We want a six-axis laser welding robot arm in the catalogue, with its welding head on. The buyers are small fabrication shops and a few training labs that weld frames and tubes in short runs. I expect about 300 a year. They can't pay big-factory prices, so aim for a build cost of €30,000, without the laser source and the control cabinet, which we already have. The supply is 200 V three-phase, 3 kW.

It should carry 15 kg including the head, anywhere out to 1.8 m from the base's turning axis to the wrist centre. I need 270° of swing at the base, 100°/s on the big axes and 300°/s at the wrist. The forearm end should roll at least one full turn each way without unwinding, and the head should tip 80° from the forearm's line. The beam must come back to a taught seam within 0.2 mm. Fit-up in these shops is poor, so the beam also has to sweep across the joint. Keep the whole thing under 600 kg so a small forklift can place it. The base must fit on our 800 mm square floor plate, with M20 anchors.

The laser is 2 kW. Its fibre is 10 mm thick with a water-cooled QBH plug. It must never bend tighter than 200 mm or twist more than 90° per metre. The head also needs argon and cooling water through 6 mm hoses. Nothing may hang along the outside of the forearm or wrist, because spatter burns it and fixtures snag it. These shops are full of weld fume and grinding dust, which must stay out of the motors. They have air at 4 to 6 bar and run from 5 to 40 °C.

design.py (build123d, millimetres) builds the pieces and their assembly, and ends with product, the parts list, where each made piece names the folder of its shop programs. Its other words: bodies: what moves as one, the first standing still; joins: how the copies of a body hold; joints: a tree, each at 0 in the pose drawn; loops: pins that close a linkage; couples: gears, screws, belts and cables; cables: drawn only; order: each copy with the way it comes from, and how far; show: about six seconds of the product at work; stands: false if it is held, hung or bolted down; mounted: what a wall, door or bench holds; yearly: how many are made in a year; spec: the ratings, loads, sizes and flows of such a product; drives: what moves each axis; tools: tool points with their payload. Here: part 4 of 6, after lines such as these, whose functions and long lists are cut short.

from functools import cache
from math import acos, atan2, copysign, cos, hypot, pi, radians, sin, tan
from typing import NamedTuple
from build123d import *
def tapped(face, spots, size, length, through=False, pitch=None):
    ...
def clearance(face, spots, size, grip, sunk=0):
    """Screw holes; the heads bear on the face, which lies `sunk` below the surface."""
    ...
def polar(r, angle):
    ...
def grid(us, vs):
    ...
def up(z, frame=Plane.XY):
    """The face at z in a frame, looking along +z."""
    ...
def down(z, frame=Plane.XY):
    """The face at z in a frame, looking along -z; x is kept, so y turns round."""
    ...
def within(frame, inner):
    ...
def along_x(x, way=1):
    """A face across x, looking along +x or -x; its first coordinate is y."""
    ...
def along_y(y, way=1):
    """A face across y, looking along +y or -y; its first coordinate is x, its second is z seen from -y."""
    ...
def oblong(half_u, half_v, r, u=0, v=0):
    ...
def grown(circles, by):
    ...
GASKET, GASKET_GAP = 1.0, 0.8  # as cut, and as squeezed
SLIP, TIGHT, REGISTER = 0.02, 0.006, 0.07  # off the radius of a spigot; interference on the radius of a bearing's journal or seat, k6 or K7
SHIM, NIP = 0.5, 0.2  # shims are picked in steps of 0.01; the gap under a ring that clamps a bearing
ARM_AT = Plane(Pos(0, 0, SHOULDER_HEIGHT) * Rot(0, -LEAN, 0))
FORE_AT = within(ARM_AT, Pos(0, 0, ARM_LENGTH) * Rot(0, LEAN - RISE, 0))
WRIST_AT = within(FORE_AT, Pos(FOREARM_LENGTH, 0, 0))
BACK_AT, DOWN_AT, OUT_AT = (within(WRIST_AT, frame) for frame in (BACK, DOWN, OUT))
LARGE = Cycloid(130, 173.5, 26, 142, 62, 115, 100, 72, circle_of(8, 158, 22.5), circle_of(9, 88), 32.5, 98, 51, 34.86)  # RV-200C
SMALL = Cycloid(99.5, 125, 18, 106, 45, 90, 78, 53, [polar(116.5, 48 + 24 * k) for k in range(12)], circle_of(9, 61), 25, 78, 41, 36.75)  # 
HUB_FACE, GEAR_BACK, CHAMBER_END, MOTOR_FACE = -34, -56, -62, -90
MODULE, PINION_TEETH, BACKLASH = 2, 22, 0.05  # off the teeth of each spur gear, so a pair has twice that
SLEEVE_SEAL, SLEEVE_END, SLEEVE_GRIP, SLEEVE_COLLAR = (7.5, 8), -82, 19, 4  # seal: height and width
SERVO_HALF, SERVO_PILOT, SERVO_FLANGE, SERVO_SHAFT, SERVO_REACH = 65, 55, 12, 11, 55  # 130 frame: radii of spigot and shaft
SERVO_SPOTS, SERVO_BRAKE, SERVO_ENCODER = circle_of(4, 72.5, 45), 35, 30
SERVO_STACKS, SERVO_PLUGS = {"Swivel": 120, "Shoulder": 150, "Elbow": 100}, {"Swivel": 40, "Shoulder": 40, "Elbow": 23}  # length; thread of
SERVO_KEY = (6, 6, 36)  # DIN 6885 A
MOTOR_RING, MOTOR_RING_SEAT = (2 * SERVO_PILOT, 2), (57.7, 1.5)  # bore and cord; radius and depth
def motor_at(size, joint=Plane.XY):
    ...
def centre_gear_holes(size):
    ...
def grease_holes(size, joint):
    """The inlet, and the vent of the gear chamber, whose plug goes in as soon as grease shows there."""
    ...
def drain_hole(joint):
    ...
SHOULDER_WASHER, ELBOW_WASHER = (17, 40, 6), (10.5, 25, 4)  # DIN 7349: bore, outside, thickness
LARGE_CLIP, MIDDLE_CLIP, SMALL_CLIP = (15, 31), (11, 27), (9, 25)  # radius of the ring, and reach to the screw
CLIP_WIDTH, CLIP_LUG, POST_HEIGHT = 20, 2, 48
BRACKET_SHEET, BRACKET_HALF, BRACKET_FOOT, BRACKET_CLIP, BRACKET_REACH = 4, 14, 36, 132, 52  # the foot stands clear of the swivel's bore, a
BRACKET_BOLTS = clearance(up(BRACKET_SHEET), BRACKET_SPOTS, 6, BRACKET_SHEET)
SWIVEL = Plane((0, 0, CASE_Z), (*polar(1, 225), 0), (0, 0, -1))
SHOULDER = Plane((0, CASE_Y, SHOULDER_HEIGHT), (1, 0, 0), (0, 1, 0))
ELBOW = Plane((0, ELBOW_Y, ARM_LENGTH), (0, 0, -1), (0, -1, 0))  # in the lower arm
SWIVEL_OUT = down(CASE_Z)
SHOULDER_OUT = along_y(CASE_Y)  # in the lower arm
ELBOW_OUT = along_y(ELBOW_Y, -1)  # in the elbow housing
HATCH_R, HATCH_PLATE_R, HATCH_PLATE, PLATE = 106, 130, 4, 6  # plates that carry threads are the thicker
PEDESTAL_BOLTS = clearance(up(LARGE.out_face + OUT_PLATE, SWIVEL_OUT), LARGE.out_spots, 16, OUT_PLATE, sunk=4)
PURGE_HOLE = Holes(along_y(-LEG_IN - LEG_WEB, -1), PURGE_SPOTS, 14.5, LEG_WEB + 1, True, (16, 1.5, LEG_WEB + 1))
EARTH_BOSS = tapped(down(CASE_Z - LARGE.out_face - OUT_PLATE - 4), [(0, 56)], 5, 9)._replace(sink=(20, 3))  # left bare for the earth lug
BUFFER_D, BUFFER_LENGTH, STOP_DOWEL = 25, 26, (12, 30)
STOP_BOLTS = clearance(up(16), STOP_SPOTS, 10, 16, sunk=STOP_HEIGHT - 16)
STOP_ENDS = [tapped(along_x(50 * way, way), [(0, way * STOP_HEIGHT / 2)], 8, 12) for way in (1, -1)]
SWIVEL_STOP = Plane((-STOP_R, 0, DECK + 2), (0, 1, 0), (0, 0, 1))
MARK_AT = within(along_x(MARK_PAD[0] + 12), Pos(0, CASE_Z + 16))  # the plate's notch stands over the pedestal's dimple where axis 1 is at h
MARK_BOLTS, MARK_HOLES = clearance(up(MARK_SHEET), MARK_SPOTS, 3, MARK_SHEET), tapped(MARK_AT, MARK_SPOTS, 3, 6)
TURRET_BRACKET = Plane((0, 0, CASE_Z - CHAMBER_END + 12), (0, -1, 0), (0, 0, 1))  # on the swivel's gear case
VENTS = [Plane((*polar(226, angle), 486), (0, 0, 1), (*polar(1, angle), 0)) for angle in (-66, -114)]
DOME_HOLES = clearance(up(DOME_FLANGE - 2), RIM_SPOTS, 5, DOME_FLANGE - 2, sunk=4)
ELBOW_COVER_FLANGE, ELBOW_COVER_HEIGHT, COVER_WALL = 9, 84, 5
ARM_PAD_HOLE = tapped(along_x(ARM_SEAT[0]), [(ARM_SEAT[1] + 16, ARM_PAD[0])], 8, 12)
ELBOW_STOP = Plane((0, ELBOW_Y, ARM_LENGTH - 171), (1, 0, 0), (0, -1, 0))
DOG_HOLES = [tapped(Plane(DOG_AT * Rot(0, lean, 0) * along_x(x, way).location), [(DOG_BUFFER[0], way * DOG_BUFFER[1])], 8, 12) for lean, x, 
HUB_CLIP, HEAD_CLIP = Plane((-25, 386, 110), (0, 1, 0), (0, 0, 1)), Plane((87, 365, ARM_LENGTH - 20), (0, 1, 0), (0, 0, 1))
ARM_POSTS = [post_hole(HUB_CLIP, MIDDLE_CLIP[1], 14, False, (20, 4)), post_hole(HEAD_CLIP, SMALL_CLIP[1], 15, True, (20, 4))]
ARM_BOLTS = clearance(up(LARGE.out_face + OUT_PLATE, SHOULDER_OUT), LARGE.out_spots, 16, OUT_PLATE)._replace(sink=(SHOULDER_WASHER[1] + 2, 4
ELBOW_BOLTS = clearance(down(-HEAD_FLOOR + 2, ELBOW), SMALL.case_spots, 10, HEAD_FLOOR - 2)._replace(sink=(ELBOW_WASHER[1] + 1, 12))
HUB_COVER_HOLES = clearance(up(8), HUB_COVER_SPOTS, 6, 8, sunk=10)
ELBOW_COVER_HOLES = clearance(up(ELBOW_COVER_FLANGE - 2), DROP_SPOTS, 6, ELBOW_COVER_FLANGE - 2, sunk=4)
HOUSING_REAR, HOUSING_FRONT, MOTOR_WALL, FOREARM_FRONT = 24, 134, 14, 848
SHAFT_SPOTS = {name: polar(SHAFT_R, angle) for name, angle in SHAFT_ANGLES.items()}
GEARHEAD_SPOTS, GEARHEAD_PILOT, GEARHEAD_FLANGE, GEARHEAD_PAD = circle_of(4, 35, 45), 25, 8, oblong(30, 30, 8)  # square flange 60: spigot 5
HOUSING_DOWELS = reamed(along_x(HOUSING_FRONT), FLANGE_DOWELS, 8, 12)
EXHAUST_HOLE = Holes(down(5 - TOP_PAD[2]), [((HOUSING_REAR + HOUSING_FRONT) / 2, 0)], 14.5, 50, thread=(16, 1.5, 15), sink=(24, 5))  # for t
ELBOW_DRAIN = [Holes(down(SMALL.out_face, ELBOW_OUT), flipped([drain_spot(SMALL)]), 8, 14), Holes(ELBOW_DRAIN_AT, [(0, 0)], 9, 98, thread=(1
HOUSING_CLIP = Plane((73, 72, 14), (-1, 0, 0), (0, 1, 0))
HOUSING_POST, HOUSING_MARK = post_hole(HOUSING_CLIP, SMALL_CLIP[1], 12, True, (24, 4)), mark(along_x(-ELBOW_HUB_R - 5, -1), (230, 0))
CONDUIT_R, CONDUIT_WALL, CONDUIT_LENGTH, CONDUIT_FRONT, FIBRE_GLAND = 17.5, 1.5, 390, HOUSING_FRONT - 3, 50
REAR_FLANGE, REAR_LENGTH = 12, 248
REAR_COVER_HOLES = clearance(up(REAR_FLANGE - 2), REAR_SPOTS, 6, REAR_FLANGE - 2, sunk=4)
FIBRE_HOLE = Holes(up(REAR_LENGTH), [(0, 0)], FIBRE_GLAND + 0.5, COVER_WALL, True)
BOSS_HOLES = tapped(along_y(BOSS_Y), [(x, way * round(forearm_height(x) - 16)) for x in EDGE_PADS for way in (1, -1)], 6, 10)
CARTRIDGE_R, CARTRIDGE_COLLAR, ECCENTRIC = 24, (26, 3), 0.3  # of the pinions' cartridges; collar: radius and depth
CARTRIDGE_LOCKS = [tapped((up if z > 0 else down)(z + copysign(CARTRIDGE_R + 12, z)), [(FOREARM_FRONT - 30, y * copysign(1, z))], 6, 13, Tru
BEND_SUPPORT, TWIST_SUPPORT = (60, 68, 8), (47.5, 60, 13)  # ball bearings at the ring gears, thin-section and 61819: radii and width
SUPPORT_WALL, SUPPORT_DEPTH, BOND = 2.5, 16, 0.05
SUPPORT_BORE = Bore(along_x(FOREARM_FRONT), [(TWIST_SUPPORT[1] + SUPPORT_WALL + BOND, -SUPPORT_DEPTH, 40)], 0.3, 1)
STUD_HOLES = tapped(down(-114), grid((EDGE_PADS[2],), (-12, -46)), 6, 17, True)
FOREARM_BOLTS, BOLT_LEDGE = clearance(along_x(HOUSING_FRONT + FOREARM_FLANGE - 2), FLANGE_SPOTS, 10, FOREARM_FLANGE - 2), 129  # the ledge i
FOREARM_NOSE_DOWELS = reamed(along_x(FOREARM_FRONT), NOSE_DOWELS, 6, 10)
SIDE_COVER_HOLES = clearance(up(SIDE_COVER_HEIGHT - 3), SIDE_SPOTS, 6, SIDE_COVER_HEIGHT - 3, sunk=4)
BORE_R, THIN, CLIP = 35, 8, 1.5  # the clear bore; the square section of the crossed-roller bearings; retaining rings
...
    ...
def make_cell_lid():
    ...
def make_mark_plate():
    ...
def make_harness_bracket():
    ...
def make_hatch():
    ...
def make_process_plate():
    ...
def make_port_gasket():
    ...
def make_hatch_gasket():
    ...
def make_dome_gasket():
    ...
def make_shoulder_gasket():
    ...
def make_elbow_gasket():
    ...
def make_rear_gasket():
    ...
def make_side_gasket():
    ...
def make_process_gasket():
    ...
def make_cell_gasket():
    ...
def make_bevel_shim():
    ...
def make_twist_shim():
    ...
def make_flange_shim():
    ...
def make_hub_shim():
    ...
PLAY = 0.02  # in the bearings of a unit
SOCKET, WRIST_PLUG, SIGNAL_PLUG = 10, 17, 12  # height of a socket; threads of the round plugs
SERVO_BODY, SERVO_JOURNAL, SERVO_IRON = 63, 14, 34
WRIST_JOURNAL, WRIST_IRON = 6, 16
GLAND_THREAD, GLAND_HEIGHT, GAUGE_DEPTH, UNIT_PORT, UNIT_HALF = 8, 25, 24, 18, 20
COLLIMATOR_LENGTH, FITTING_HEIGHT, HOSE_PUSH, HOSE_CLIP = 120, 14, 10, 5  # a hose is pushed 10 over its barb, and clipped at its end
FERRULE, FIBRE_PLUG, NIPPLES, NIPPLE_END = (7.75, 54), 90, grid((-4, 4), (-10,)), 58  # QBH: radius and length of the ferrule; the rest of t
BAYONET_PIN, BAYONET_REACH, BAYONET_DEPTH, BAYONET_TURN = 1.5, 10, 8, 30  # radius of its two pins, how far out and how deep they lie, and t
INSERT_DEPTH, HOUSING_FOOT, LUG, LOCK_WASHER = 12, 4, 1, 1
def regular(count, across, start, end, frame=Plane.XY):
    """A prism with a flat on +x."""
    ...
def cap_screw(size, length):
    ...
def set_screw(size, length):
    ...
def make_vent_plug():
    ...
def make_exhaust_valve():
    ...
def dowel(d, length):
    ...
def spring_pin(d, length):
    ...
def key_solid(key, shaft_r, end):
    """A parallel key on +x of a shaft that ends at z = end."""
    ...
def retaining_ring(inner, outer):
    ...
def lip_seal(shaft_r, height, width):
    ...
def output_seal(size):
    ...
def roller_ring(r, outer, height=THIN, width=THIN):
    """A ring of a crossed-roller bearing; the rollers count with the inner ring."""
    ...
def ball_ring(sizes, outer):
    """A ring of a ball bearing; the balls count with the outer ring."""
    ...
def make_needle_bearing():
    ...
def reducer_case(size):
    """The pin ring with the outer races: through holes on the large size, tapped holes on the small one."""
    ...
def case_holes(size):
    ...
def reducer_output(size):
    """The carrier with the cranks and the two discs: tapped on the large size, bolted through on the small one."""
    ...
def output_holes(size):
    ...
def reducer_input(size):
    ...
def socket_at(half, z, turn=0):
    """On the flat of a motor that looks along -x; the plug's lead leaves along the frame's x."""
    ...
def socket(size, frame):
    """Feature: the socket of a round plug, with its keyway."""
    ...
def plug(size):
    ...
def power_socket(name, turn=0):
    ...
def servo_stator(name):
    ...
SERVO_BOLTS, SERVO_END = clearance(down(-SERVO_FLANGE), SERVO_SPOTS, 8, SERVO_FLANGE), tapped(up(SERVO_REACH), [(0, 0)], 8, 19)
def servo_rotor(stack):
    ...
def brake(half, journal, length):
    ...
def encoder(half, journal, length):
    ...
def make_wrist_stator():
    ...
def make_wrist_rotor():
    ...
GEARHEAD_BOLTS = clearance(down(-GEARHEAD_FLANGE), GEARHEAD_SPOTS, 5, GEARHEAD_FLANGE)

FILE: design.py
def carrier_profile(play=0):
    r, rim = GEARHEAD_SHAFT + 1.5 + play, 20 + play
    return [(0, -GEARHEAD_LENGTH / 2 - play), (rim, -GEARHEAD_LENGTH / 2 - play), (rim, play - 20), (r, play - 20), (r, 5), (0, 5)]


def make_gearhead_case():
    with BuildPart() as case:
        add([prism(GEARHEAD_PAD, -GEARHEAD_FLANGE, 0), regular(8, 2 * WRIST_HALF - 1, -GEARHEAD_LENGTH, -GEARHEAD_FLANGE), rod(GEARHEAD_PILOT - SLIP, 0, 3)])
        revolve(section(carrier_profile(PLAY)), Axis.Z, mode=Mode.SUBTRACT)
        cut(rod(WRIST_JOURNAL + 0.5, -GEARHEAD_LENGTH, -GEARHEAD_LENGTH / 2))
        drill(GEARHEAD_BOLTS)
    return case.part


def make_gearhead_output():
    with BuildPart() as output:
        revolve(section(carrier_profile()), Axis.Z)
        revolve(section([(0, 5), (GEARHEAD_SHAFT - SLIP, 5), (GEARHEAD_SHAFT - SLIP, GEARHEAD_REACH, 1), (0, GEARHEAD_REACH)]), Axis.Z)
        cut(key_solid(GEARHEAD_KEY, GEARHEAD_SHAFT, GEARHEAD_REACH))
    return output.part


def o_ring(bore_d, cord):
    with BuildPart() as ring:
        Torus((bore_d + cord) / 2, cord / 2)
    return ring.part


def make_guide_ring():
    (r, width), outer = GUIDE_RING, BORE_R - GUIDE_PLAY
    with BuildPart() as ring:
        revolve(section([(r, 0.1), (outer, 0.1, 0.3), (outer, width - 0.05, 0.3), (r, width - 0.05)]), Axis.Z)
        cut(block((-1, 1), (0, BORE_R), (0, width)))
    return ring.part


def make_guide_seal():
    (r, width), outer = GUIDE_SEAL, BORE_R + SEAL_SQUEEZE
    return turned([(r, 0.15, 0.6), (outer, 0.15, 0.4), (outer, width - 0.15, 0.4), (r, width - 0.15, 0.6)])


def harness_clip(r, reach):
    with BuildPart() as clip:
        add([rod(r + 3.5, -CLIP_WIDTH / 2, CLIP_WIDTH / 2), prism(oblong(reach / 2 + 4, CLIP_WIDTH / 2, 3, reach / 2 + 4), -CLIP_LUG / 2, CLIP_LUG / 2, along_x(0))])
        cut(rod(r, -CLIP_WIDTH / 2, CLIP_WIDTH / 2))
        drill(clearance(along_x(CLIP_LUG / 2), [(reach, 0)], 6, CLIP_LUG))
    return clip.part


def washer(bore_d, d, thickness):
    return turned([(bore_d / 2, 0), (d / 2, 0), (d / 2, thickness, 0.5), (bore_d / 2, thickness, 0.5)])


def make_buffer():
    return turned([(0, -10), (4, -10, 0.8), (4, 0), (BUFFER_D / 2, 0), (BUFFER_D / 2, BUFFER_LENGTH, 2), (0, BUFFER_LENGTH)])


def fitting(thread_r, thread, across, height, top, bore_r):
    """A threaded stem, a hexagon, and a round top from its half section."""
    with BuildPart() as part:
        revolve(section([(bore_r, -thread), (thread_r, -thread, thread_r / 8), (thread_r, 0), (top[0][0], 0), *top, (bore_r, top[-1][1])]), Axis.Z)
        add(regular(6, across, 0, height, Plane(Rot(0, 0, 90))))
        cut(rod(bore_r, -thread, top[-1][1]))
    return part.part


def make_grease_nipple():
    return fitting(4, 5.5, 9, 3, [(2.4, 6), (3.25, 7.5), (3.25, 8.5), (2, 10)], 1)

def make_gland():
    return fitting(8, GLAND_THREAD, 19, 3.5, [(7.6, 5.5), (10.6, 5.5), (10.6, 19), (7.6, GLAND_HEIGHT)], 5.1)


def make_fibre_gland():
    return fitting(FIBRE_GLAND / 2, 10, 55, 6, [(24, 8), (27, 8), (27, 24), (21, 30)], CONDUIT_R + SLIP)


def make_fibre_bush():
    r = CONDUIT_R - CONDUIT_WALL + 0.15
    return turned([(9, -20), (r, -20, 1), (r, 0), (CONDUIT_R, 0), (CONDUIT_R, 5, 1), (9, 5), (5.2, -3), (5.2, -12)])


def union_ports(frames):
    """Feature: a push-in port for each hose, and the socket for the scanner's lead."""
    r, height, depth = PUSH_IN
    for name, frame in frames.items():
        if name == "Scanner":
            socket(SCANNER_PLUG[0], frame)
        else:
            add(rod(r, -1, height, frame))
            cut(rod(LINE_HOLES[name][0] / 2, -depth, height, frame))


def union_journal(play=0):
    r, rib, front = UNION_JOURNAL + play, UNION_JOURNAL + 4 + play, -UNION_COLLAR
    return [(r, front - UNION_LENGTH), (r, front - 25 - play), (rib, front - 25 - play), (rib, front - 15 + play), (r, front - 15 + play)]


def make_union_shaft():
    hub, rear = CARRIER_BORE - SLIP, -UNION_COLLAR - UNION_LENGTH
    with BuildPart() as shaft:
        revolve(section([(UNION_BORE, rear, 3), *union_journal(), (UNION_JOURNAL, 1 - UNION_COLLAR), (CARRIER_R, 1 - UNION_COLLAR), (CARRIER_R, 0, 0.3), (hub, 0), (hub, UNION_HUB, 1), (UNION_BORE, UNION_HUB, 1)]), Axis.Z)
        union_ports(UNION_OUTLETS)
        drill(UNION_THREADS)
    return shaft.part


def make_union_housing():
    (r, length), root = TORQUE_BUSH, 6 - UNION_R
    with BuildPart() as housing:
        revolve(section([(UNION_R, -UNION_COLLAR, 1), (UNION_R, -UNION_COLLAR - UNION_LENGTH, 1), *union_journal(PLAY), (UNION_JOURNAL + PLAY, -UNION_COLLAR)]), Axis.Z)
        add([prism([(root, -16, 0), (root, 16, 0), (*TORQUE_SPOT, r + 4)], TORQUE_ARM_AT, TORQUE_ARM_AT + length), block((root - 10, root), (-14, 14), (-30, TORQUE_ARM_AT))])
        cut(rod(r, TORQUE_ARM_AT, TORQUE_ARM_AT + length, at=TORQUE_SPOT))
        union_ports(UNION_INLETS)
    return housing.part


def make_torque_pin():
    (r, length), (head, height) = TORQUE_PIN, TORQUE_HEAD
    return turned([(0, -length), (r - SLIP, -length, 1.6), (r - SLIP, 0), (head, 0), (head, height, 1), (0, height)])


def make_torque_bush():
    (r, length), inner = TORQUE_BUSH, TORQUE_PIN[0] - BUSH_SQUEEZE
    return turned([(inner, 0), (r + BUSH_SQUEEZE, 0, 0.5), (r + BUSH_SQUEEZE, length), (r + 2, length), (r + 2, length + 2), (inner, length + 2, 1)])


def make_scanner_plug():
    size, length = SCANNER_PLUG
    return turned([(size / 2, 2), (size / 2 + 1, 2, 0.3), (size / 2 + 1, length - 10), (size / 2 - 1, length), (0, length), (0, SOCKET), (size / 2, SOCKET)])


def make_gas_fitting():
    return fitting(2.5, 5, 7, 3, [(2.2, FITTING_HEIGHT - 4), (2.6, FITTING_HEIGHT - 4), (1.9, FITTING_HEIGHT)], 1.2)


def lock_nut(size, across):
    with BuildPart() as nut:
        add(regular(6, across, 0, 4))
        cut(rod(size / 2, 0, 4))
    return nut.part


STANDOFF_THREAD = tapped(up(STANDOFF), [(0, 0)], 3, 6)


def make_standoff():
    with BuildPart() as post:
        add([regular(6, 5.5, 0, STANDOFF), rod(1.5, -PLATE, 0)])
        drill(STANDOFF_THREAD)
    return post.part


def make_earth_lug():
    with BuildPart() as lug:
        add([rod(6, 0, LUG), block((-14, 0), (-3, 3), (0, LUG)), rod(2.8, -22, -12, along_x(0), (0, 2.9))])
        cut(rod(2.65, 0, LUG))
    return lug.part


def make_earth_washer():
    return turned([(2.65, 0), (5, 0), (5, LOCK_WASHER), (2.65, LOCK_WASHER)])


HOUSING_SCREWS = clearance(up(HOUSING_FOOT), PLUG_SCREWS, 4, HOUSING_FOOT)


def make_base_connector():
    with BuildPart() as housing:
        add([prism(oblong(21.5, 70, 4), 0, HOUSING_FOOT), prism(oblong(21.5, 60, 4), HOUSING_FOOT, 29), prism(grown(PLUG_CUTOUT, -0.5), -INSERT_DEPTH, 0)])
        add([rod(3, -26, 26, along_x(0), (v, 18)) for v in (-45, 45)])
        cut(prism(PLUG_CUTOUT, 16, 29))
        add([rod(1.25, 16, 26, at=spot) for spot in grid((-10, 0, 10), range(-45, 46, 10))])
        drill(HOUSING_SCREWS)
    return housing.part


def make_gauge():
    r = GAUGE_R
    with BuildPart() as gauge:
        revolve(section([(0, -GAUGE_DEPTH), (4, -GAUGE_DEPTH), (4, -14), (r, -14, 1), (r, 0), (r + 3, 0), (r + 3, 5, 1.5), (r, 5), (r, 3), (0, 3)]), Axis.Z)
        with PolarLocations(0, 11, -45, 270, endpoint=True):
            add(block((r - 4, r - 1), (-0.3, 0.3), (2.7, 3)), mode=Mode.SUBTRACT)
        add(prism([(0, 0, 1.5), (*polar(r - 4, 60), 0.3)], 3, 4))
    return gauge.part


UNIT_THREADS = tapped(down(0), UNIT_SPOTS, 4, 9)


def air_unit(top_r, top):
    """A pneumatic unit: a body with a port on each side, and a round knob, coil or cap."""
    with BuildPart() as unit:
        add([prism(oblong(UNIT_HALF - 3, UNIT_HALF - 3, 3), 0, 2 * UNIT_PORT), rod(top_r, 2 * UNIT_PORT, top)])
        add([rod(7, -UNIT_HALF, UNIT_HALF, frame, (0, UNIT_PORT)) for frame in (along_x(0), along_y(0, -1))])
        drill(UNIT_THREADS)
    return unit.part


def lens_cell(length):
    r = LENS_R - SLIP
    return turned([(0, 2), (r - 2.5, 2), (r - 2.5, 0), (r, 0, 0.3), (r, length, 0.3), (r - 2.5, length), (r - 2.5, length - 2), (0, length - 2)])


def make_collimator():
    """Its nose lies in the grip and the elbow block; behind that is the QBH receiver with its bayonet."""
    r, neck, end, (bore_r, depth) = LENS_R - SLIP, COLLIMATOR_NOSE + 20, COLLIMATOR_LENGTH, FERRULE
    reach, half, z = BAYONET_REACH + 0.3, BAYONET_PIN + PLAY, COLLIMATOR_LENGTH - BAYONET_DEPTH
    with BuildPart() as unit:
        revolve(section([(0, 2), (r - 2.5, 2), (r - 2.5, 0), (r, 0, 0.5), (r, neck), (14.5, neck, 0.5), (14.5, end - 18), (16, end - 18, 0.5), (16, end, 1), (bore_r, end), (bore_r, end - depth - 1), (0, end - depth - 1)]), Axis.Z)
        track = Solid.revolve(section([(1, z - half), (reach, z - half), (reach, z + half), (1, z + half)]), BAYONET_TURN, Axis.Z)
        for side in (Rot(0, 0, 0), Rot(0, 0, 180)):
            cut(side * track, side * rod(half, 0, reach, along_x(0), (0, z)), side * Rot(0, 0, BAYONET_TURN) * block((0, reach), (-half - 0.2, half + 0.2), (z - half, end)))
    return unit.part


def make_fibre_plug():
    r, length = FERRULE
    with BuildPart() as plug:
        revolve(section([(0, -length), (r - PLAY, -length, 1), (r - PLAY, 0), (9.5, 0), (9.5, 42), (6, 46), (6, FIBRE_PLUG), (0, FIBRE_PLUG)]), Axis.Z)
        add(rod(BAYONET_PIN, -BAYONET_REACH, BAYONET_REACH, along_x(0), (0, -BAYONET_DEPTH)))
        add(prism(oblong(6.2, 4, 2.2, 0, -8.4), 34, NIPPLE_END - 11))
        for spot in NIPPLES:
            add([rod(1.9, NIPPLE_END - 11, NIPPLE_END - 4, at=spot), rod(2.3, NIPPLE_END - 4, NIPPLE_END, at=spot, end_r=1.9)])
    return plug.part


def make_line_insert():
    with BuildPart() as insert:
        add(rod(GRIP_BORE.d / 2, 0, INSERT_LENGTH))
        cut(*[rod(d / 2, 0, INSERT_LENGTH, at=spot) for d, spot in LINE_HOLES.values()])
        cut(block((-GRIP_BORE.d / 2, 0), (-0.15, 0.15), (0, INSERT_LENGTH)))
    return insert.part


def make_hose_clip():
    """Round a hose of 6, with its pinched ear on +y."""
    with BuildPart() as clip:
        add([rod(3.5, 0, HOSE_CLIP), prism(oblong(1.5, 1.5, 0.5, 0, 4.2), 0, HOSE_CLIP)])
        cut(rod(3, 0, HOSE_CLIP))
    return clip.part


def make_trigger_cap():
    return prism([(-5, 0, 4), (5, 0, 4)], 0, 1.5)


def make_tie_mount():
    with BuildPart() as mount:
        add([prism(oblong(11, 4.5, 2, 5), 0, 1.5), block((7, 15), (-4, 4), (1.5, 5))])
        cut(block((9, 13), (-4, 4), (1.5, 3.5)))
        drill(clearance(up(1.5), [(0, 0)], 3, 1.5))
    return mount.part


def make_galvo():
    with BuildPart() as galvo:
        revolve(section([(0, 4), (2.5, 4), (2.5, GALVO_FROM), (GALVO_R - SLIP, GALVO_FROM), (GALVO_R - SLIP, GALVO_TO, 0.5), (0, GALVO_TO)]), Axis.Z)
        add(prism(MIRROR, 0, 4, Plane(GALVO_AT.location.inverse() * SADDLE.offset(-SADDLE.origin.length).location)))
    return galvo.part


# ---------------------------------------------------------------- where every copy stands, and on which body

JOINT_AT = {"Swivel": SWIVEL, "Shoulder": SHOULDER, "Elbow": within(ARM_AT, ELBOW)}
OUTPUT_AT = {"Swivel": SWIVEL_OUT, "Shoulder": within(ARM_AT, SHOULDER_OUT), "Elbow": within(FORE_AT, ELBOW_OUT)}
MAIN_AXES = {"Swivel": (LARGE, "turret", "base"), "Shoulder": (LARGE, "turret", "lower arm"), "Elbow": (SMALL, "lower arm", "forearm")}  # reducer; bodies of its case and its output
LEAD_TURNS = {"Swivel": (-120, -120), "Shoulder": (0, 0), "Elbow": (180, 180), "Roll": (90, 135), "Bend": (90, 45), "Twist": (90, 135)}  # of the power and the signal plug
SERVO_TURNS, POWER_PLUGS = {"Swivel": -90, "Shoulder": 90, "Elbow": 0}, {40: "Large power plug", 23: "Power plug"}
WRIST_TURNS, WRIST_BODIES = {"Roll": 90, "Bend": -90, "Twist": -90}, {"Roll": "roll body", "Bend": "bend tube", "Twist": "twist tube"}
GEAR_BOLTS = {"Roll": ("Roll gear screw", 20), "Bend": ("Ring gear screw", 16), "Twist": ("Carrier screw", 20)}  # and their lengths
BOARD_AT, UNION_AT = down(-STANDOFF, CELL_LID_AT), within(FORE_AT, UNION)
SCANNER_AT, COLLIMATOR_AT = within(HEAD_AT, GALVO_AT), within(GRIP_AT, along_x(GRIP_LENGTH + COLLIMATOR_NOSE, -1))
COPIES, SCREWS = {}, {}


def stand(name, body, *frames):
    COPIES.setdefault(name, []).extend((body, frame) for frame in frames)


def seats(holes, frame=Plane.XY, rise=0):
    return [within(frame, holes.face.location * Pos(*spot, rise)) for spot in holes.spots]


def fasten(name, size, length, body, frames):
    SCREWS[name] = (size, length)
    stand(name, body, *frames)


def cover(name, gasket_name, body, frame, holes, size, length):
    stand(name, body, frame)
    stand(gasket_name, body, up(-GASKET_GAP, frame))
    fasten(f"{name} screw", size, length, body, seats(holes, frame))


def race(name, inner_body, outer_body, frame):
    stand(f"{name} inner", inner_body, frame)
    stand(f"{name} outer", outer_body, frame)


stand("Pedestal", "base", Plane.XY)
stand("Turret", "turret", Plane.XY)
stand("Lower arm", "lower arm", ARM_AT)
stand("Elbow housing", "forearm", FORE_AT)
stand("Forearm", "forearm", FORE_AT)
cover("Hatch", "Hatch gasket", "base", HATCH_AT, HATCH_BOLTS, 6, 12)
cover("Connector plate", "Port gasket", "base", PLATE_AT, PLATE_BOLTS, 6, 14)
cover("Cell lid", "Cell gasket", "base", CELL_LID_AT, CELL_LID_BOLTS, 5, 12)
cover("Dome", "Dome gasket", "turret", DOME_AT, DOME_HOLES, 5, 12)
cover("Shoulder cover", "Shoulder gasket", "lower arm", HUB_COVER_AT, HUB_COVER_HOLES, 6, 20)
cover("Elbow cover", "Elbow gasket", "lower arm", ELBOW_COVER_AT, ELBOW_COVER_HOLES, 6, 20)
cover("Rear cover", "Rear gasket", "forearm", REAR_AT, REAR_COVER_HOLES, 6, 20)
cover("Side cover", "Side gasket", "forearm", SIDE_AT, SIDE_COVER_HOLES, 6, 18)
cover("Process plate", "Process gasket", "forearm", PROCESS_AT, PROCESS_BOLTS, 6, 16)
stand("Vent plug", "turret", *VENTS)
stand("Mark plate", "turret", MARK_AT)
fasten("Mark screw", 3, 6, "turret", seats(MARK_BOLTS, MARK_AT))
stand("Exhaust valve", "forearm", *seats(EXHAUST_HOLE, FORE_AT))
stand("Hose post", "lower arm", *[seat for holes in ARM_POSTS for seat in seats(holes, ARM_AT)])
stand("Hose post", "forearm", *seats(HOUSING_POST, FORE_AT))
BRACKETS = {"base": within(PLATE_AT, PLATE_BRACKET), "turret": TURRET_BRACKET}
for body, frame in BRACKETS.items():
    stand("Harness bracket", body, frame)
    fasten("Bracket screw", 6, 10, body, seats(BRACKET_BOLTS, frame))
for name, (_, reach), body, frame in (*[("Large clip", LARGE_CLIP, body, up(BRACKET_CLIP, frame)) for body, frame in BRACKETS.items()], ("Middle clip", MIDDLE_CLIP, "lower arm", within(ARM_AT, HUB_CLIP)),
                                      ("Small clip", SMALL_CLIP, "lower arm", within(ARM_AT, HEAD_CLIP)), ("Small clip", SMALL_CLIP, "forearm", within(FORE_AT, HOUSING_CLIP))):
    stand(name, body, frame)
    fasten("Clip screw", 6, 8, body, [within(frame, along_x(CLIP_LUG / 2).location * Pos(reach, 0))])
CONDUIT_AT = within(FORE_AT, along_x(CONDUIT_FRONT, -1))
stand("Fibre conduit", "forearm", CONDUIT_AT)
stand("Fibre bush", "forearm", up(CONDUIT_LENGTH, CONDUIT_AT))
stand("Fibre gland", "forearm", *seats(FIBRE_HOLE, REAR_AT))
stand("Fibre nut", "forearm", down(REAR_LENGTH - COVER_WALL, REAR_AT))
stand("Process gland", "forearm", *seats(PROCESS_THREADS, REAR_AT))
for body, frame in (("base", SWIVEL_STOP), ("lower arm", within(ARM_AT, ELBOW_STOP))):
    stand("Stop block", body, frame)
    fasten("Stop bolt", 10, 30, body, seats(STOP_BOLTS, frame))
    stand("Stop dowel", body, up(-STOP_DOWEL[1] / 2 + 0.5, frame))
    stand("Buffer", body, *[seat for end in STOP_ENDS for seat in seats(end, frame)])
stand("Buffer", "lower arm", *[seat for holes in DOG_HOLES for seat in seats(holes, ARM_AT)])

for name, (size, body, driven) in MAIN_AXES.items():
    joint, output, stack, kind = JOINT_AT[name], OUTPUT_AT[name], SERVO_STACKS[name], "Large" if size is LARGE else "Small"
    motor, rotor, hub = motor_at(size, joint), f"{name.lower()} rotor", f"{name.lower()} input"
    shaft, motor = within(motor, Rot(0, 0, 180 / PINION_TEETH)), within(motor, Rot(0, 0, SERVO_TURNS[name]))
    tail = up(-stack - SERVO_BRAKE, motor)
    stand(f"{kind} reducer case", body, joint)
    stand(f"{kind} reducer output", driven, output)
    stand(f"{kind} reducer input", hub, joint)
    stand(f"{kind} output seal", body, down(size.body_end, joint))
    stand(f"{kind} sleeve seal", body, up(CHAMBER_END - SLEEVE_SEAL[1], joint))
    stand("Cable sleeve" if size is LARGE else "Elbow sleeve", driven, output)
    stand("Centre gear" if size is LARGE else "Elbow gear", hub, joint)
    fasten("Centre gear screw", 6, 20, hub, seats(centre_gear_holes(size), joint))
    inlet, outlet = seats(grease_holes(size, joint))
    stand("Grease nipple", body, inlet)
    fasten("Grease plug", 8, 10, body, [outlet])
    stand("Drain plug", driven, *(seats(drain_hole(output), rise=-1) if size is LARGE else seats(ELBOW_DRAIN[1], FORE_AT, -3.5)))
    stand(f"{name} stator", body, motor)
    stand(f"{name} rotor", rotor, shaft)
    stand(f"{name} brake", body, up(-stack, motor))
    stand(f"{name} encoder", body, tail)
    stand(POWER_PLUGS[SERVO_PLUGS[name]], body, within(motor, power_socket(name, LEAD_TURNS[name][0])))
    stand("Signal plug", body, within(tail, socket_at(SERVO_BODY, -SERVO_ENCODER / 2, LEAD_TURNS[name][1])))
    stand("Motor ring", body, up(MOTOR_RING_SEAT[1] / 2, motor))
    fasten("Motor bolt", 8, 25, body, seats(SERVO_BOLTS, motor))
    stand("Motor key", rotor, shaft)
    stand("Motor pinion", rotor, shaft)
    stand("Pinion washer", rotor, up(SERVO_REACH + 1, shaft))
    fasten("Pinion screw", 8, 20, rotor, [up(SERVO_REACH + 4, shaft)])
for name, bolts in (("Swivel", seats(PEDESTAL_BOLTS)), ("Shoulder", seats(ARM_BOLTS, ARM_AT, SHOULDER_WASHER[2]))):
    fasten("Case bolt", 16, 50, "turret", seats(case_holes(LARGE), JOINT_AT[name]))
    fasten("Output bolt", 16, 55, MAIN_AXES[name][2], bolts)
stand("Shoulder washer", "lower arm", *seats(ARM_BOLTS, ARM_AT))
stand("Elbow washer", "lower arm", *seats(ELBOW_BOLTS, ARM_AT))
fasten("Elbow case bolt", 10, 45, "lower arm", seats(ELBOW_BOLTS, ARM_AT, ELBOW_WASHER[2]))
fasten("Elbow output bolt", 12, 90, "forearm", seats(output_holes(SMALL), OUTPUT_AT["Elbow"]))

fasten("Forearm bolt", 10, 40, "forearm", seats(FOREARM_BOLTS, FORE_AT))
stand("Forearm dowel", "forearm", *seats(HOUSING_DOWELS, FORE_AT, -10))
for name, spot in SHAFT_SPOTS.items():
    shaft, on = f"{name.lower()} shaft", lambda x: within(FORE_AT, shaft_at(name, x, SHAFT_TURNS[name] * 360 / SHAFT_TEETH))
    gearhead = within(FORE_AT, along_x(GEARHEAD_X).location * Pos(*spot) * Rot(0, 0, WRIST_TURNS[name]))
    motor, tail = up(-GEARHEAD_LENGTH, gearhead), up(-GEARHEAD_LENGTH - WRIST_STACK - WRIST_BRAKE, gearhead)
    stand("Gearhead case", "forearm", gearhead)
    fasten("Gearhead screw", 5, 20, "forearm", seats(GEARHEAD_BOLTS, gearhead))
    stand("Gearhead output", shaft, on(GEARHEAD_X))
    stand("Gearhead key", shaft, on(GEARHEAD_X), within(on(FOREARM_FRONT), TAIL))
    stand("Wrist stator", "forearm", motor)
    stand("Wrist rotor", f"{name.lower()} rotor", motor)
    stand("Wrist brake", "forearm", up(-WRIST_STACK, motor))
    stand("Wrist encoder", "forearm", tail)
    stand("Wrist plug", "forearm", within(motor, socket_at(WRIST_HALF, WRIST_PLUG - WRIST_STACK, LEAD_TURNS[name][0])))
    stand("Signal plug", "forearm", within(tail, socket_at(WRIST_HALF, -WRIST_ENCODER / 2, LEAD_TURNS[name][1])))
    stand("Drive tube", shaft, on(TUBE_FROM))
    for end in (on(TUBE_FROM), down(0, on(TUBE_TO))):
        stand("Shaft coupling", shaft, end)
        stand("Coupling pin", shaft, within(up(COUPLING_PIN, end), along_y(0)))
        fasten("Coupling screw", 5, 16, shaft, seats(CLAMP_HOLES, end))
    stand(f"{name} pinion", shaft, on(FOREARM_FRONT))
    stand("Shaft cartridge", "forearm", within(FORE_AT, shaft_at(name, FOREARM_FRONT).location * Pos(0, ECCENTRIC)))
    stand("Cartridge ring", "forearm", up(sum(CARTRIDGE_GROOVE[2:]) / 2, COPIES["Shaft cartridge"][-1][1]))
    stand("Needle bearing", "forearm", on(FOREARM_FRONT + NEEDLE_SEAT))
    race("Shaft bearing", shaft, "forearm", on(FOREARM_FRONT + REAR_SEAT))
    stand(f"{name} gear", "roll body" if name == "Roll" else f"{name.lower()} gear", BACK_AT)
    fasten(GEAR_BOLTS[name][0], 4, GEAR_BOLTS[name][1], WRIST_BODIES[name], seats((CARRIER_HOLES if name == "Twist" else GEAR_HOLES[name])[0], BACK_AT))
    stand("Gear pin", WRIST_BODIES[name], *seats(TUBE_HOLES[name][1], BACK_AT, 8 - PIN_DEPTH))
stand("Cartridge screw", "forearm", *[seat for holes in CARTRIDGE_LOCKS for seat in seats(holes, FORE_AT, -4 - SLIP)])
stand("Pad stud", "forearm", *seats(STUD_HOLES, FORE_AT, 14))
fasten("Boss screw", 6, 8, "forearm", seats(BOSS_HOLES, FORE_AT))
fasten("Pad screw", 8, 10, "lower arm", seats(ARM_PAD_HOLE, ARM_AT))

stand("Support sleeve", "forearm", within(FORE_AT, up(-SUPPORT_DEPTH, SUPPORT_BORE.face)))
stand("Wrist housing", "forearm", NOSE_AT)
stand("Wrist dowel", "forearm", *seats(FOREARM_NOSE_DOWELS, FORE_AT, -8))
fasten("Wrist bolt", 8, 65, "forearm", seats(NOSE_BOLTS, NOSE_AT))

stand("Roll retainer", "forearm", up(NIP, within(NOSE_AT, NOSE_HOLES.face)))
fasten("Retainer screw", 4, 12, "forearm", seats(NOSE_HOLES, NOSE_AT, 5 + NIP))
stand("Grease nipple", "forearm", *seats(NOSE_GREASE, NOSE_AT))
stand("Drain plug", "bend body", *seats(BEND_DRAIN, WRIST_AT, -4))
race("Body bearing", "roll body", "forearm", up(ROLL_SEAT, BACK_AT))
race("Body bearing", "bend body", "roll body", up(BEND_SEAT, DOWN_AT))
race("Tube bearing", "bend tube", "roll body", up(TUBE_SEAT, BACK_AT))
race("Bend support", "bend gear", "twist gear", up(SUPPORT_SEATS["Bend"], BACK_AT))
race("Twist support", "twist gear", "forearm", up(SUPPORT_SEATS["Twist"], BACK_AT))
race("Hub bearing", "twist tube", "bend tube", up(BELL_FACE, BACK_AT))
race("Hub bearing", "idler", "bend body", up(HUB_SEAT, DOWN_AT))
race("Flange bearing", "flange", "bend body", up(FLANGE_SEAT, OUT_AT))
stand("Body seal", "forearm", up(SEAM, BACK_AT))
stand("Body seal", "roll body", down(BEND_RING_END, DOWN_AT))
stand("Flange seal", "bend body", down(FLANGE_RING_END, OUT_AT))
stand("Roll sleeve", "roll body", BACK_AT)
stand("Sleeve ring", "roll body", BACK_AT)
stand("Roll body", "roll body", WRIST_AT)
fasten("Collar screw", 5, 25, "roll body", seats(COLLAR_HOLES, BACK_AT))
stand("Rim ring", "roll body", up((NIP - RIM_GROOVE.depth) / 2, within(WRIST_AT, RIM_GROOVE.face)))
stand("Bend ring", "roll body", DOWN_AT)
fasten("Bend ring screw", 4, 12, "roll body", seats(BEND_RING_HOLES, DOWN_AT))
stand("Bend tube", "bend tube", BACK_AT)
stand("Bend spacer", "bend tube", BACK_AT)
for body, frame in (("bend tube", within(BACK_AT, Rot(0, 0, HALF_TOOTH))), ("bend body", DOWN_AT)):
    stand("Bend bevel", body, frame)
    fasten("Bevel screw", 4, 16, body, seats(BEVEL_HOLES, frame))
stand("Bevel shim", "bend tube", within(BACK_AT, Pos(0, 0, HUB_SEAT) * Rot(0, 0, HALF_TOOTH)))
stand("Twist shim", "twist tube", up(HUB_SEAT, BACK_AT))
stand("Flange shim", "flange", up(FLANGE_SEAT - SHIM, OUT_AT))
stand("Hub shim", "bend tube", up(BELL_FACE + THIN, BACK_AT))
stand("Hub shim", "bend body", up(HUB_SEAT + THIN, DOWN_AT))
for body, frame in (("roll body", BACK_AT), ("bend body", OUT_AT)):
    for name, leg in zip(GUIDE_LEGS, (frame, within(frame, SECOND_LEG))):
        stand(f"{name} guide", body, leg)
        stand("Guide ring", body, *[up(z, leg) for z in GUIDE_RINGS[name]])
        stand("Guide seal", body, up(GUIDE_SEAL_AT, leg))
stand("Twist tube", "twist tube", BACK_AT)
stand("Twist idler", "idler", DOWN_AT)
stand("Union carrier", "twist tube", BACK_AT)
stand("Union shaft", "twist tube", UNION_AT)
fasten("Union screw", 4, 10, "twist tube", seats(UNION_BOLTS, BACK_AT))
stand("Union housing", "forearm", UNION_AT)
stand("Scanner plug", "forearm", within(UNION_AT, UNION_INLETS["Scanner"]))
stand("Scanner plug", "twist tube", within(UNION_AT, UNION_OUTLETS["Scanner"]))
stand("Torque bush", "forearm", within(UNION_AT, Pos(*TORQUE_SPOT, TORQUE_ARM_AT)))
stand("Torque pin", "forearm", *seats(TORQUE_HOLE, FORE_AT))
stand("Hub ring", "twist tube", up(BELL_FACE + THIN, BACK_AT))
stand("Hub ring", "idler", up(HUB_SEAT + THIN, DOWN_AT))
stand("Bend body", "bend body", WRIST_AT)
stand("Wear ring", "bend body", DOWN_AT)
stand("Nose ring", "bend body", up(NOSE_FACE + (NIP - NOSE_RING_SEAT[1]) / 2, OUT_AT))
stand("Flange ring", "bend body", OUT_AT)
fasten("Flange ring screw", 3, 20, "bend body", seats(FLANGE_RING_HOLES, OUT_AT))
stand("Flange gear", "flange", OUT_AT)
stand("Tool flange", "flange", OUT_AT)
fasten("Tool flange screw", 4, 30, "flange", seats(TOOL_FLANGE_HOLES[0], OUT_AT))
stand("Gear pin", "flange", *seats(FLANGE_GEAR_HOLES[1], OUT_AT, 8 - PIN_DEPTH))

ADAPTER_AT, RAIL_AT = up(FLANGE_FACE, OUT_AT), up(-GRIP_HIGH, GRIP_AT)
stand("Tool dowel", "flange", *seats(TOOL_FLANGE_HOLES[2], OUT_AT, -6))
stand("Head adapter", "flange", ADAPTER_AT)
fasten("Adapter screw", 6, 16, "flange", seats(ADAPTER_HOLES[0], ADAPTER_AT))
fasten("Grip screw", 5, 20, "flange", seats(ADAPTER_HOLES[1], ADAPTER_AT))
stand("Head grip", "flange", GRIP_AT)
stand("Head rail", "flange", RAIL_AT)
fasten("Rail screw", 4, 16, "flange", seats(RAIL_HOLES, RAIL_AT))
stand("Collimator", "flange", COLLIMATOR_AT)
stand("Fibre plug", "flange", up(COLLIMATOR_LENGTH, COLLIMATOR_AT))
stand("Gas fitting", "flange", within(GRIP_AT, along_x(GRIP_LENGTH - 20, -1).location * Pos(0, -GAS_Z)))
stand("Set screw", "flange", *seats(COLLIMATOR_LOCK, GRIP_AT, LENS_R - SLIP + 12 - GRIP_HALF), *seats(HOOD_HOLES[4], HEAD_AT, GALVO_R - SLIP + 12 - HOOD_HALF),
      *seats(LENS_LOCK, HEAD_AT, LENS_R - SLIP + 12 + TRAY_FRONT))
stand("Port screw", "flange", *seats(GRIP_PORT, GRIP_AT), *seats(HOOD_HOLES[5], HEAD_AT), *seats(DRAWER_HOLES[4], HEAD_AT), *seats(ELBOW_PORT, HEAD_AT), *seats(RAIL_PORT, RAIL_AT))
stand("Trigger cap", "flange", within(RAIL_AT, along_y(-RAIL_HALF, -1).location * Pos(*TRIGGER_SPOT)))
stand("Tie mount", "flange", *seats(TIE_HOLE, GRIP_AT))
fasten("Tie screw", 3, 6, "flange", seats(TIE_HOLE, GRIP_AT, 1.5))
for name in ("Head elbow", "Head hood", "Head barrel", "Window block", "Window drawer"):
    stand(name, "flange", HEAD_AT)
fasten("Head elbow screw", 5, 60, "flange", seats(ELBOW_BLOCK_BOLTS, HEAD_AT))
fasten("Drawer screw", 3, 10, "flange", seats(TRAY_HOLES[2], HEAD_AT))
stand("Water fitting", "flange", *seats(WATER_PORTS, HEAD_AT))
stand("Water plug", "flange", *seats(WATER_CROSS, HEAD_AT))
stand("Hose clip", "flange", *[up(FITTING_HEIGHT - HOSE_PUSH, frame) for name in ("Gas fitting", "Water fitting") for _, frame in COPIES[name]],
      *[within(COLLIMATOR_AT, Pos(*spot, COLLIMATOR_LENGTH + NIPPLE_END - HOSE_PUSH) * Rot(0, 0, turn)) for spot, turn in zip(NIPPLES, (90, -90))])
stand("Line insert", "flange", within(GRIP_AT, along_x(INSERT_X - INSERT_LENGTH / 2)))
stand("Line clamp", "flange", within(GRIP_AT, LINE_CLAMP_AT))
fasten("Line clamp screw", 4, 10, "flange", seats(LINE_BOLTS, within(GRIP_AT, LINE_CLAMP_AT)))
stand("Head dowel", "flange", *seats(GRIP_PINS[0], GRIP_AT, -5), *[seat for holes in (*ELBOW_BLOCK_PINS[1:], BARREL_HOLES[5]) for seat in seats(holes, HEAD_AT, -5)])
fasten("Hood screw", 4, 20, "flange", seats(HOOD_HOLES[2], HEAD_AT))
stand("Hood dowel", "flange", *seats(ELBOW_BLOCK_PINS[0], HEAD_AT, -5))
fasten("Barrel screw", 4, 30, "flange", seats(BARREL_HOLES[0], HEAD_AT))
fasten("Window block screw", 4, 30, "flange", seats(DRAWER_HOLES[0], HEAD_AT))
stand("Galvo", "flange", SCANNER_AT)
stand("Gas ring", "flange", *[seat for holes in (ELBOW_BLOCK_HOLES[4], ELBOW_BLOCK_HOLES[7], BARREL_HOLES[3]) for seat in seats(holes, HEAD_AT, GAS_SEAT[1] / 2)])
stand("Window ring", "flange", up((BARREL_LOW + SLOT_TOP - TRAY_HEIGHT + WINDOW_GROOVE.depth) / 2, HEAD_AT))
stand("Gas plug", "flange", *seats(GAS_CROSS, HEAD_AT))
stand("Window", "flange", up(SLOT_TOP - WINDOW_CELL, HEAD_AT))
stand("Focus lens", "flange", up(SLOT_TOP + LIP, HEAD_AT))
stand("Nozzle collar", "flange", up(DRAWER_LOW, HEAD_AT))
stand("Nozzle nut", "flange", up(NUT_LENGTH, NOZZLE_AT))
stand("Nozzle", "flange", NOZZLE_AT)

stand("Base connector", "base", *[within(PLATE_AT, Pos(*spot, PLATE)) for spot in PLUG_SPOTS])
fasten("Connector screw", 4, 10, "base", seats(PLATE_HOLES[0], PLATE_AT, HOUSING_FOOT))
stand("Standoff", "base", *[within(BOARD_AT, Pos(*spot, -STANDOFF)) for spot in BOARD_SPOTS])
stand("Encoder board", "base", BOARD_AT)
fasten("Board screw", 3, 6, "base", [within(BOARD_AT, Pos(*spot, BOARD_THICKNESS)) for spot in BOARD_SPOTS])
for seat in (down(0, within(PLATE_AT, Pos(*EARTH_SPOT) * Rot(0, 0, -90))), *seats(EARTH_BOSS)):
    stand("Earth lug", "base", seat)
    stand("Earth washer", "base", up(LUG, seat))
    fasten("Earth screw", 5, 8, "base", [up(LUG + LOCK_WASHER, seat)])
stand("Purge gland", "base", *seats(PURGE_HOLE))
stand("Air box", "base", BOX_AT)
stand("Air box lid", "base", BOX_AT)
fasten("Air box bolt", 8, 12, "base", seats(BOX_BOLTS, BOX_AT))
for way in (1, -1):
    sides = [within(BOX_AT, along_x(way * BOX_HALF, way).location * Pos(u, way * v)) for u, v in LID_SPOTS]
    stand("Lid screw", "base", *sides)
    stand("Clinch nut", "base", *[down(-2 * SHEET - LID_GAP, side) for side in sides])
for name, spot in AIR_UNITS.items():
    stand(name, "base", within(BOX_AT, Pos(*spot, SHEET)))
fasten("Unit screw", 4, 8, "base", seats(UNIT_HOLES, BOX_AT))
stand("Gauge", "base", *[within(BOX_AT, Pos(*spot, BOX_DEPTH)) for spot in GAUGE_SPOTS])
stand("Gauge nut", "base", *[down(BOX_DEPTH - SHEET, within(BOX_AT, Pos(*spot))) for spot in GAUGE_SPOTS])
stand("Inlet gland", "base", *seats(BOX_INLET, BOX_AT))
stand("Inlet nut", "base", *[down(-SHEET, seat) for seat in seats(BOX_INLET, BOX_AT)])


def places(name):
    return [frame.location for _, frame in COPIES[name]]


def place(name):
    return places(name)[0]


def screw(name):
    return cap_screw(*SCREWS[name])


if __name__ == "__main__":
    assembly = Compound(children=[
        place("Pedestal") * make_pedestal(),  # Pedestal-1
        place("Turret") * make_turret(),  # Turret-1
        place("Lower arm") * make_lower_arm(),  # Lower arm-1
        place("Elbow housing") * make_elbow_housing(),  # Elbow housing-1
        place("Forearm") * make_forearm(),  # Forearm-1
        place("Hatch") * make_hatch(),  # Hatch-1
        place("Hatch gasket") * make_hatch_gasket(),  # Hatch gasket-1
        *[at * screw("Hatch screw") for at in places("Hatch screw")],  # Hatch screw
        place("Connector plate") * make_connector_plate(),  # Connector plate-1
        place("Port gasket") * make_port_gasket(),  # Port gasket-1
        *[at * screw("Connector plate screw") for at in places("Connector plate screw")],  # Connector plate screw
        place("Cell lid") * make_cell_lid(),  # Cell lid-1
        place("Cell gasket") * make_cell_gasket(),  # Cell gasket-1
        *[at * screw("Cell lid screw") for at in places("Cell lid screw")],  # Cell lid screw
        place("Dome") * make_dome(),  # Dome-1
        place("Dome gasket") * make_dome_gasket(),  # Dome gasket-1
        *[at * screw("Dome screw") for at in places("Dome screw")],  # Dome screw
        place("Shoulder cover") * make_shoulder_cover(),  # Shoulder cover-1
        place("Shoulder gasket") * make_shoulder_gasket(),  # Shoulder gasket-1
        *[at * screw("Shoulder cover screw") for at in places("Shoulder cover screw")],  # Shoulder cover screw
        place("Elbow cover") * make_elbow_cover(),  # Elbow cover-1
        place("Elbow gasket") * make_elbow_gasket(),  # Elbow gasket-1
        *[at * screw("Elbow cover screw") for at in places("Elbow cover screw")],  # Elbow cover screw
        place("Rear cover") * make_rear_cover(),  # Rear cover-1
        place("Rear gasket") * make_rear_gasket(),  # Rear gasket-1
        *[at * screw("Rear cover screw") for at in places("Rear cover screw")],  # Rear cover screw
        place("Side cover") * make_side_cover(),  # Side cover-1
        place("Side gasket") * make_side_gasket(),  # Side gasket-1
        *[at * screw("Side cover screw") for at in places("Side cover screw")],  # Side cover screw
        place("Process plate") * make_process_plate(),  # Process plate-1
        place("Process gasket") * make_process_gasket(),  # Process gasket-1
        *[at * screw("Process plate screw") for at in places("Process plate screw")],  # Process plate screw
        *[at * make_vent_plug() for at in places("Vent plug")],  # Vent plug
        place("Mark plate") * make_mark_plate(),  # Mark plate-1
        *[at * screw("Mark screw") for at in places("Mark screw")],  # Mark screw
        place("Exhaust valve") * make_exhaust_valve(),  # Exhaust valve-1
        *[at * make_hose_post() for at in places("Hose post")],  # Hose post
        *[at * make_harness_bracket() for at in places("Harness bracket")],  # Harness bracket
        *[at * screw("Bracket screw") for at in places("Bracket screw")],  # Bracket screw
        *[at * harness_clip(*LARGE_CLIP) for at in places("Large clip")],  # Large clip
        place("Middle clip") * harness_clip(*MIDDLE_CLIP),  # Middle clip-1
        *[at * harness_clip(*SMALL_CLIP) for at in places("Small clip")],  # Small clip
        *[at * screw("Clip screw") for at in places("Clip screw")],  # Clip screw
        place("Fibre conduit") * make_fibre_conduit(),  # Fibre conduit-1
        place("Fibre bush") * make_fibre_bush(),  # Fibre bush-1
        place("Fibre gland") * make_fibre_gland(),  # Fibre gland-1
        place("Fibre nut") * lock_nut(FIBRE_GLAND, 60),  # Fibre nut-1
        *[at * make_gland() for at in places("Process gland")],  # Process gland
        *[at * make_stop_block() for at in places("Stop block")],  # Stop block
        *[at * screw("Stop bolt") for at in places("Stop bolt")],  # Stop bolt
        *[at * dowel(*STOP_DOWEL) for at in places("Stop dowel")],  # Stop dowel
        *[at * make_buffer() for at in places("Buffer")],  # Buffer
        *[at * reducer_case(LARGE) for at in places("Large reducer case")],  # Large reducer case
        *[at * reducer_output(LARGE) for at in places("Large reducer output")],  # Large reducer output
        *[at * reducer_input(LARGE) for at in places("Large reducer input")],  # Large reducer input
        *[at * output_seal(LARGE) for at in places("Large output seal")],  # Large output seal
        *[at * lip_seal(LARGE.sleeve_r, *SLEEVE_SEAL) for at in places("Large sleeve seal")],  # Large sleeve seal
        *[at * make_cable_sleeve() for at in places("Cable sleeve")],  # Cable sleeve
        *[at * make_centre_gear() for at in places("Centre gear")],  # Centre gear
        *[at * screw("Centre gear screw") for at in places("Centre gear screw")],  # Centre gear screw
        *[at * make_grease_nipple() for at in places("Grease nipple")],  # Grease nipple
        *[at * screw("Grease plug") for at in places("Grease plug")],  # Grease plug
        *[at * set_screw(10, 8) for at in places("Drain plug")],  # Drain plug
        place("Swivel stator") * servo_stator("Swivel"),  # Swivel stator-1
        place("Swivel rotor") * servo_rotor(SERVO_STACKS["Swivel"]),  # Swivel rotor-1
        place("Swivel brake") * brake(SERVO_BODY, SERVO_JOURNAL, SERVO_BRAKE),  # Swivel brake-1
        place("Swivel encoder") * encoder(SERVO_BODY, SERVO_JOURNAL, SERVO_ENCODER),  # Swivel encoder-1
        *[at * plug(SERVO_PLUGS["Swivel"]) for at in places("Large power plug")],  # Large power plug
        *[at * plug(SIGNAL_PLUG) for at in places("Signal plug")],  # Signal plug
        *[at * o_ring(*MOTOR_RING) for at in places("Motor ring")],  # Motor ring
        *[at * screw("Motor bolt") for at in places("Motor bolt")],  # Motor bolt

        *[at * key_solid(SERVO_KEY, SERVO_SHAFT, SERVO_REACH) for at in places("Motor key")],  # Motor key
        *[at * make_motor_pinion() for at in places("Motor pinion")],  # Motor pinion
        *[at * make_pinion_washer() for at in places("Pinion washer")],  # Pinion washer
        *[at * screw("Pinion screw") for at in places("Pinion screw")],  # Pinion screw
        place("Shoulder stator") * servo_stator("Shoulder"),  # Shoulder stator-1
        place("Shoulder rotor") * servo_rotor(SERVO_STACKS["Shoulder"]),  # Shoulder rotor-1
        place("Shoulder brake") * brake(SERVO_BODY, SERVO_JOURNAL, SERVO_BRAKE),  # Shoulder brake-1
        place("Shoulder encoder") * encoder(SERVO_BODY, SERVO_JOURNAL, SERVO_ENCODER),  # Shoulder encoder-1
        place("Small reducer case") * reducer_case(SMALL),  # Small reducer case-1
        place("Small reducer output") * reducer_output(SMALL),  # Small reducer output-1
        place("Small reducer input") * reducer_input(SMALL),  # Small reducer input-1
        place("Small output seal") * output_seal(SMALL),  # Small output seal-1
        place("Small sleeve seal") * lip_seal(SMALL.sleeve_r, *SLEEVE_SEAL),  # Small sleeve seal-1
        place("Elbow sleeve") * make_elbow_sleeve(),  # Elbow sleeve-1
        place("Elbow gear") * make_elbow_gear(),  # Elbow gear-1
        place("Power plug") * plug(SERVO_PLUGS["Elbow"]),  # Power plug-1
        place("Elbow stator") * servo_stator("Elbow"),  # Elbow stator-1
        place("Elbow rotor") * servo_rotor(SERVO_STACKS["Elbow"]),  # Elbow rotor-1
        place("Elbow brake") * brake(SERVO_BODY, SERVO_JOURNAL, SERVO_BRAKE),  # Elbow brake-1
        place("Elbow encoder") * encoder(SERVO_BODY, SERVO_JOURNAL, SERVO_ENCODER),  # Elbow encoder-1
        *[at * screw("Case bolt") for at in places("Case bolt")],  # Case bolt
        *[at * screw("Output bolt") for at in places("Output bolt")],  # Output bolt
        *[at * washer(*SHOULDER_WASHER) for at in places("Shoulder washer")],  # Shoulder washer
        *[at * washer(*ELBOW_WASHER) for at in places("Elbow washer")],  # Elbow washer
        *[at * screw("Elbow case bolt") for at in places("Elbow case bolt")],  # Elbow case bolt
        *[at * screw("Elbow output bolt") for at in places("Elbow output bolt")],  # Elbow output bolt
        *[at * screw("Forearm bolt") for at in places("Forearm bolt")],  # Forearm bolt
        *[at * dowel(8, 20) for at in places("Forearm dowel")],  # Forearm dowel
        *[at * make_gearhead_case() for at in places("Gearhead case")],  # Gearhead case
        *[at * screw("Gearhead screw") for at in places("Gearhead screw")],  # Gearhead screw
        *[at * make_gearhead_output() for at in places("Gearhead output")],  # Gearhead output
        *[at * key_solid(GEARHEAD_KEY, GEARHEAD_SHAFT, GEARHEAD_REACH) for at in places("Gearhead key")],  # Gearhead key
        *[at * make_wrist_stator() for at in places("Wrist stator")],  # Wrist stator
        *[at * make_wrist_rotor() for at in places("Wrist rotor")],  # Wrist rotor
        *[at * brake(WRIST_HALF, WRIST_JOURNAL, WRIST_BRAKE) for at in places("Wrist brake")],  # Wrist brake
        *[at * encoder(WRIST_HALF, WRIST_JOURNAL, WRIST_ENCODER) for at in places("Wrist encoder")],  # Wrist encoder
        *[at * plug(WRIST_PLUG) for at in places("Wrist plug")],  # Wrist plug
        *[at * make_shaft_coupling() for at in places("Shaft coupling")],  # Shaft coupling
        *[at * make_drive_tube() for at in places("Drive tube")],  # Drive tube
        *[at * spring_pin(PIN_D, 2 * COUPLING_R) for at in places("Coupling pin")],  # Coupling pin
        *[at * screw("Coupling screw") for at in places("Coupling screw")],  # Coupling screw
        place("Roll pinion") * make_roll_pinion(),  # Roll pinion-1
        *[at * make_shaft_cartridge() for at in places("Shaft cartridge")],  # Shaft cartridge
        *[at * set_screw(6, 8) for at in places("Cartridge screw")],  # Cartridge screw
        *[at * set_screw(6, 25) for at in places("Pad stud")],  # Pad stud
        *[at * screw("Boss screw") for at in places("Boss screw")],  # Boss screw
        place("Pad screw") * screw("Pad screw"),  # Pad screw-1
        *[at * o_ring(*CARTRIDGE_RING) for at in places("Cartridge ring")],  # Cartridge ring
        *[at * make_needle_bearing() for at in places("Needle bearing")],  # Needle bearing
        *[at * ball_ring(SHAFT_BEARING, False) for at in places("Shaft bearing inner")],  # Shaft bearing inner
        *[at * ball_ring(SHAFT_BEARING, True) for at in places("Shaft bearing outer")],  # Shaft bearing outer
        place("Roll gear") * make_roll_gear(),  # Roll gear-1
        *[at * screw("Roll gear screw") for at in places("Roll gear screw")],  # Roll gear screw
        place("Bend pinion") * make_bend_pinion(),  # Bend pinion-1
        place("Bend gear") * make_bend_gear(),  # Bend gear-1
        *[at * screw("Ring gear screw") for at in places("Ring gear screw")],  # Ring gear screw
        place("Twist pinion") * make_twist_pinion(),  # Twist pinion-1
        place("Twist gear") * make_twist_gear(),  # Twist gear-1
        place("Union carrier") * make_union_carrier(),  # Union carrier-1
        *[at * screw("Carrier screw") for at in places("Carrier screw")],  # Carrier screw
        place("Union shaft") * make_union_shaft(),  # Union shaft-1
        place("Union housing") * make_union_housing(),  # Union housing-1
        *[at * screw("Union screw") for at in places("Union screw")],  # Union screw
        *[at * make_scanner_plug() for at in places("Scanner plug")],  # Scanner plug
        place("Torque bush") * make_torque_bush(),  # Torque bush-1
        place("Torque pin") * make_torque_pin(),  # Torque pin-1
        place("Wrist housing") * make_wrist_housing(),  # Wrist housing-1
        *[at * dowel(6, 16) for at in places("Wrist dowel")],  # Wrist dowel
        *[at * screw("Wrist bolt") for at in places("Wrist bolt")],  # Wrist bolt
        place("Roll retainer") * make_roll_retainer(),  # Roll retainer-1
        *[at * screw("Retainer screw") for at in places("Retainer screw")],  # Retainer screw
        *[at * roller_ring(BODY_BEARING, False) for at in places("Body bearing inner")],  # Body bearing inner
        *[at * roller_ring(BODY_BEARING, True) for at in places("Body bearing outer")],  # Body bearing outer
        place("Tube bearing inner") * roller_ring(TUBE_BEARING, False, TUBE_OUTER - TUBE_BEARING, TUBE_WIDTH),  # Tube bearing inner-1
        place("Tube bearing outer") * roller_ring(TUBE_BEARING, True, TUBE_OUTER - TUBE_BEARING, TUBE_WIDTH),  # Tube bearing outer-1
        *[at * roller_ring(HUB_BEARING, False) for at in places("Hub bearing inner")],  # Hub bearing inner
        *[at * roller_ring(HUB_BEARING, True) for at in places("Hub bearing outer")],  # Hub bearing outer
        place("Flange bearing inner") * roller_ring(FLANGE_BEARING, False),  # Flange bearing inner-1
        place("Flange bearing outer") * roller_ring(FLANGE_BEARING, True),  # Flange bearing outer-1
        *[at * lip_seal(BODY_BEARING + LAND, *BODY_SEAL) for at in places("Body seal")],  # Body seal
        place("Flange seal") * lip_seal(FLANGE_BEARING + LAND, *FLANGE_SEAL),  # Flange seal-1
        place("Roll sleeve") * make_roll_sleeve(),  # Roll sleeve-1
        place("Sleeve ring") * make_sleeve_ring(),  # Sleeve ring-1
        place("Wear ring") * make_wear_ring(),  # Wear ring-1
        *[at * spring_pin(4, 16) for at in places("Gear pin")],  # Gear pin
        place("Bend support inner") * ball_ring(BEND_SUPPORT, False),  # Bend support inner-1
        place("Bend support outer") * ball_ring(BEND_SUPPORT, True),  # Bend support outer-1
        place("Twist support inner") * ball_ring(TWIST_SUPPORT, False),  # Twist support inner-1
        place("Twist support outer") * ball_ring(TWIST_SUPPORT, True),  # Twist support outer-1
        place("Bevel shim") * make_bevel_shim(),  # Bevel shim-1
        place("Twist shim") * make_twist_shim(),  # Twist shim-1
        place("Flange shim") * make_flange_shim(),  # Flange shim-1
        *[at * make_hub_shim() for at in places("Hub shim")],  # Hub shim
        *[at * make_cable_guide() for at in places("Cable guide")],  # Cable guide
        *[at * make_idler_guide() for at in places("Idler guide")],  # Idler guide
        *[at * make_guide_ring() for at in places("Guide ring")],  # Guide ring
        *[at * make_guide_seal() for at in places("Guide seal")],  # Guide seal
        place("Support sleeve") * make_support_sleeve(),  # Support sleeve-1
        place("Rim ring") * o_ring(*RIM_RING),  # Rim ring-1
        place("Nose ring") * o_ring(*NOSE_RING),  # Nose ring-1
        place("Roll body") * make_roll_body(),  # Roll body-1
        *[at * screw("Collar screw") for at in places("Collar screw")],  # Collar screw
        place("Bend ring") * make_bend_ring(),  # Bend ring-1
        *[at * screw("Bend ring screw") for at in places("Bend ring screw")],  # Bend ring screw
        place("Bend tube") * make_bend_tube(),  # Bend tube-1
        place("Bend spacer") * make_bend_spacer(),  # Bend spacer-1
        *[at * make_bend_bevel() for at in places("Bend bevel")],  # Bend bevel
        *[at * screw("Bevel screw") for at in places("Bevel screw")],  # Bevel screw
        place("Twist tube") * make_twist_tube(),  # Twist tube-1
        place("Twist idler") * make_twist_idler(),  # Twist idler-1
        *[at * retaining_ring(hub_groove(HUB_SEAT)[1], HUB_BEARING + LAND) for at in places("Hub ring")],  # Hub ring
        place("Bend body") * make_bend_body(),  # Bend body-1
        place("Flange ring") * make_flange_ring(),  # Flange ring-1
        *[at * screw("Flange ring screw") for at in places("Flange ring screw")],  # Flange ring screw
        place("Flange gear") * make_flange_gear(),  # Flange gear-1
        place("Tool flange") * make_tool_flange(),  # Tool flange-1
        *[at * screw("Tool flange screw") for at in places("Tool flange screw")],  # Tool flange screw
        place("Tool dowel") * dowel(6, 12),  # Tool dowel-1
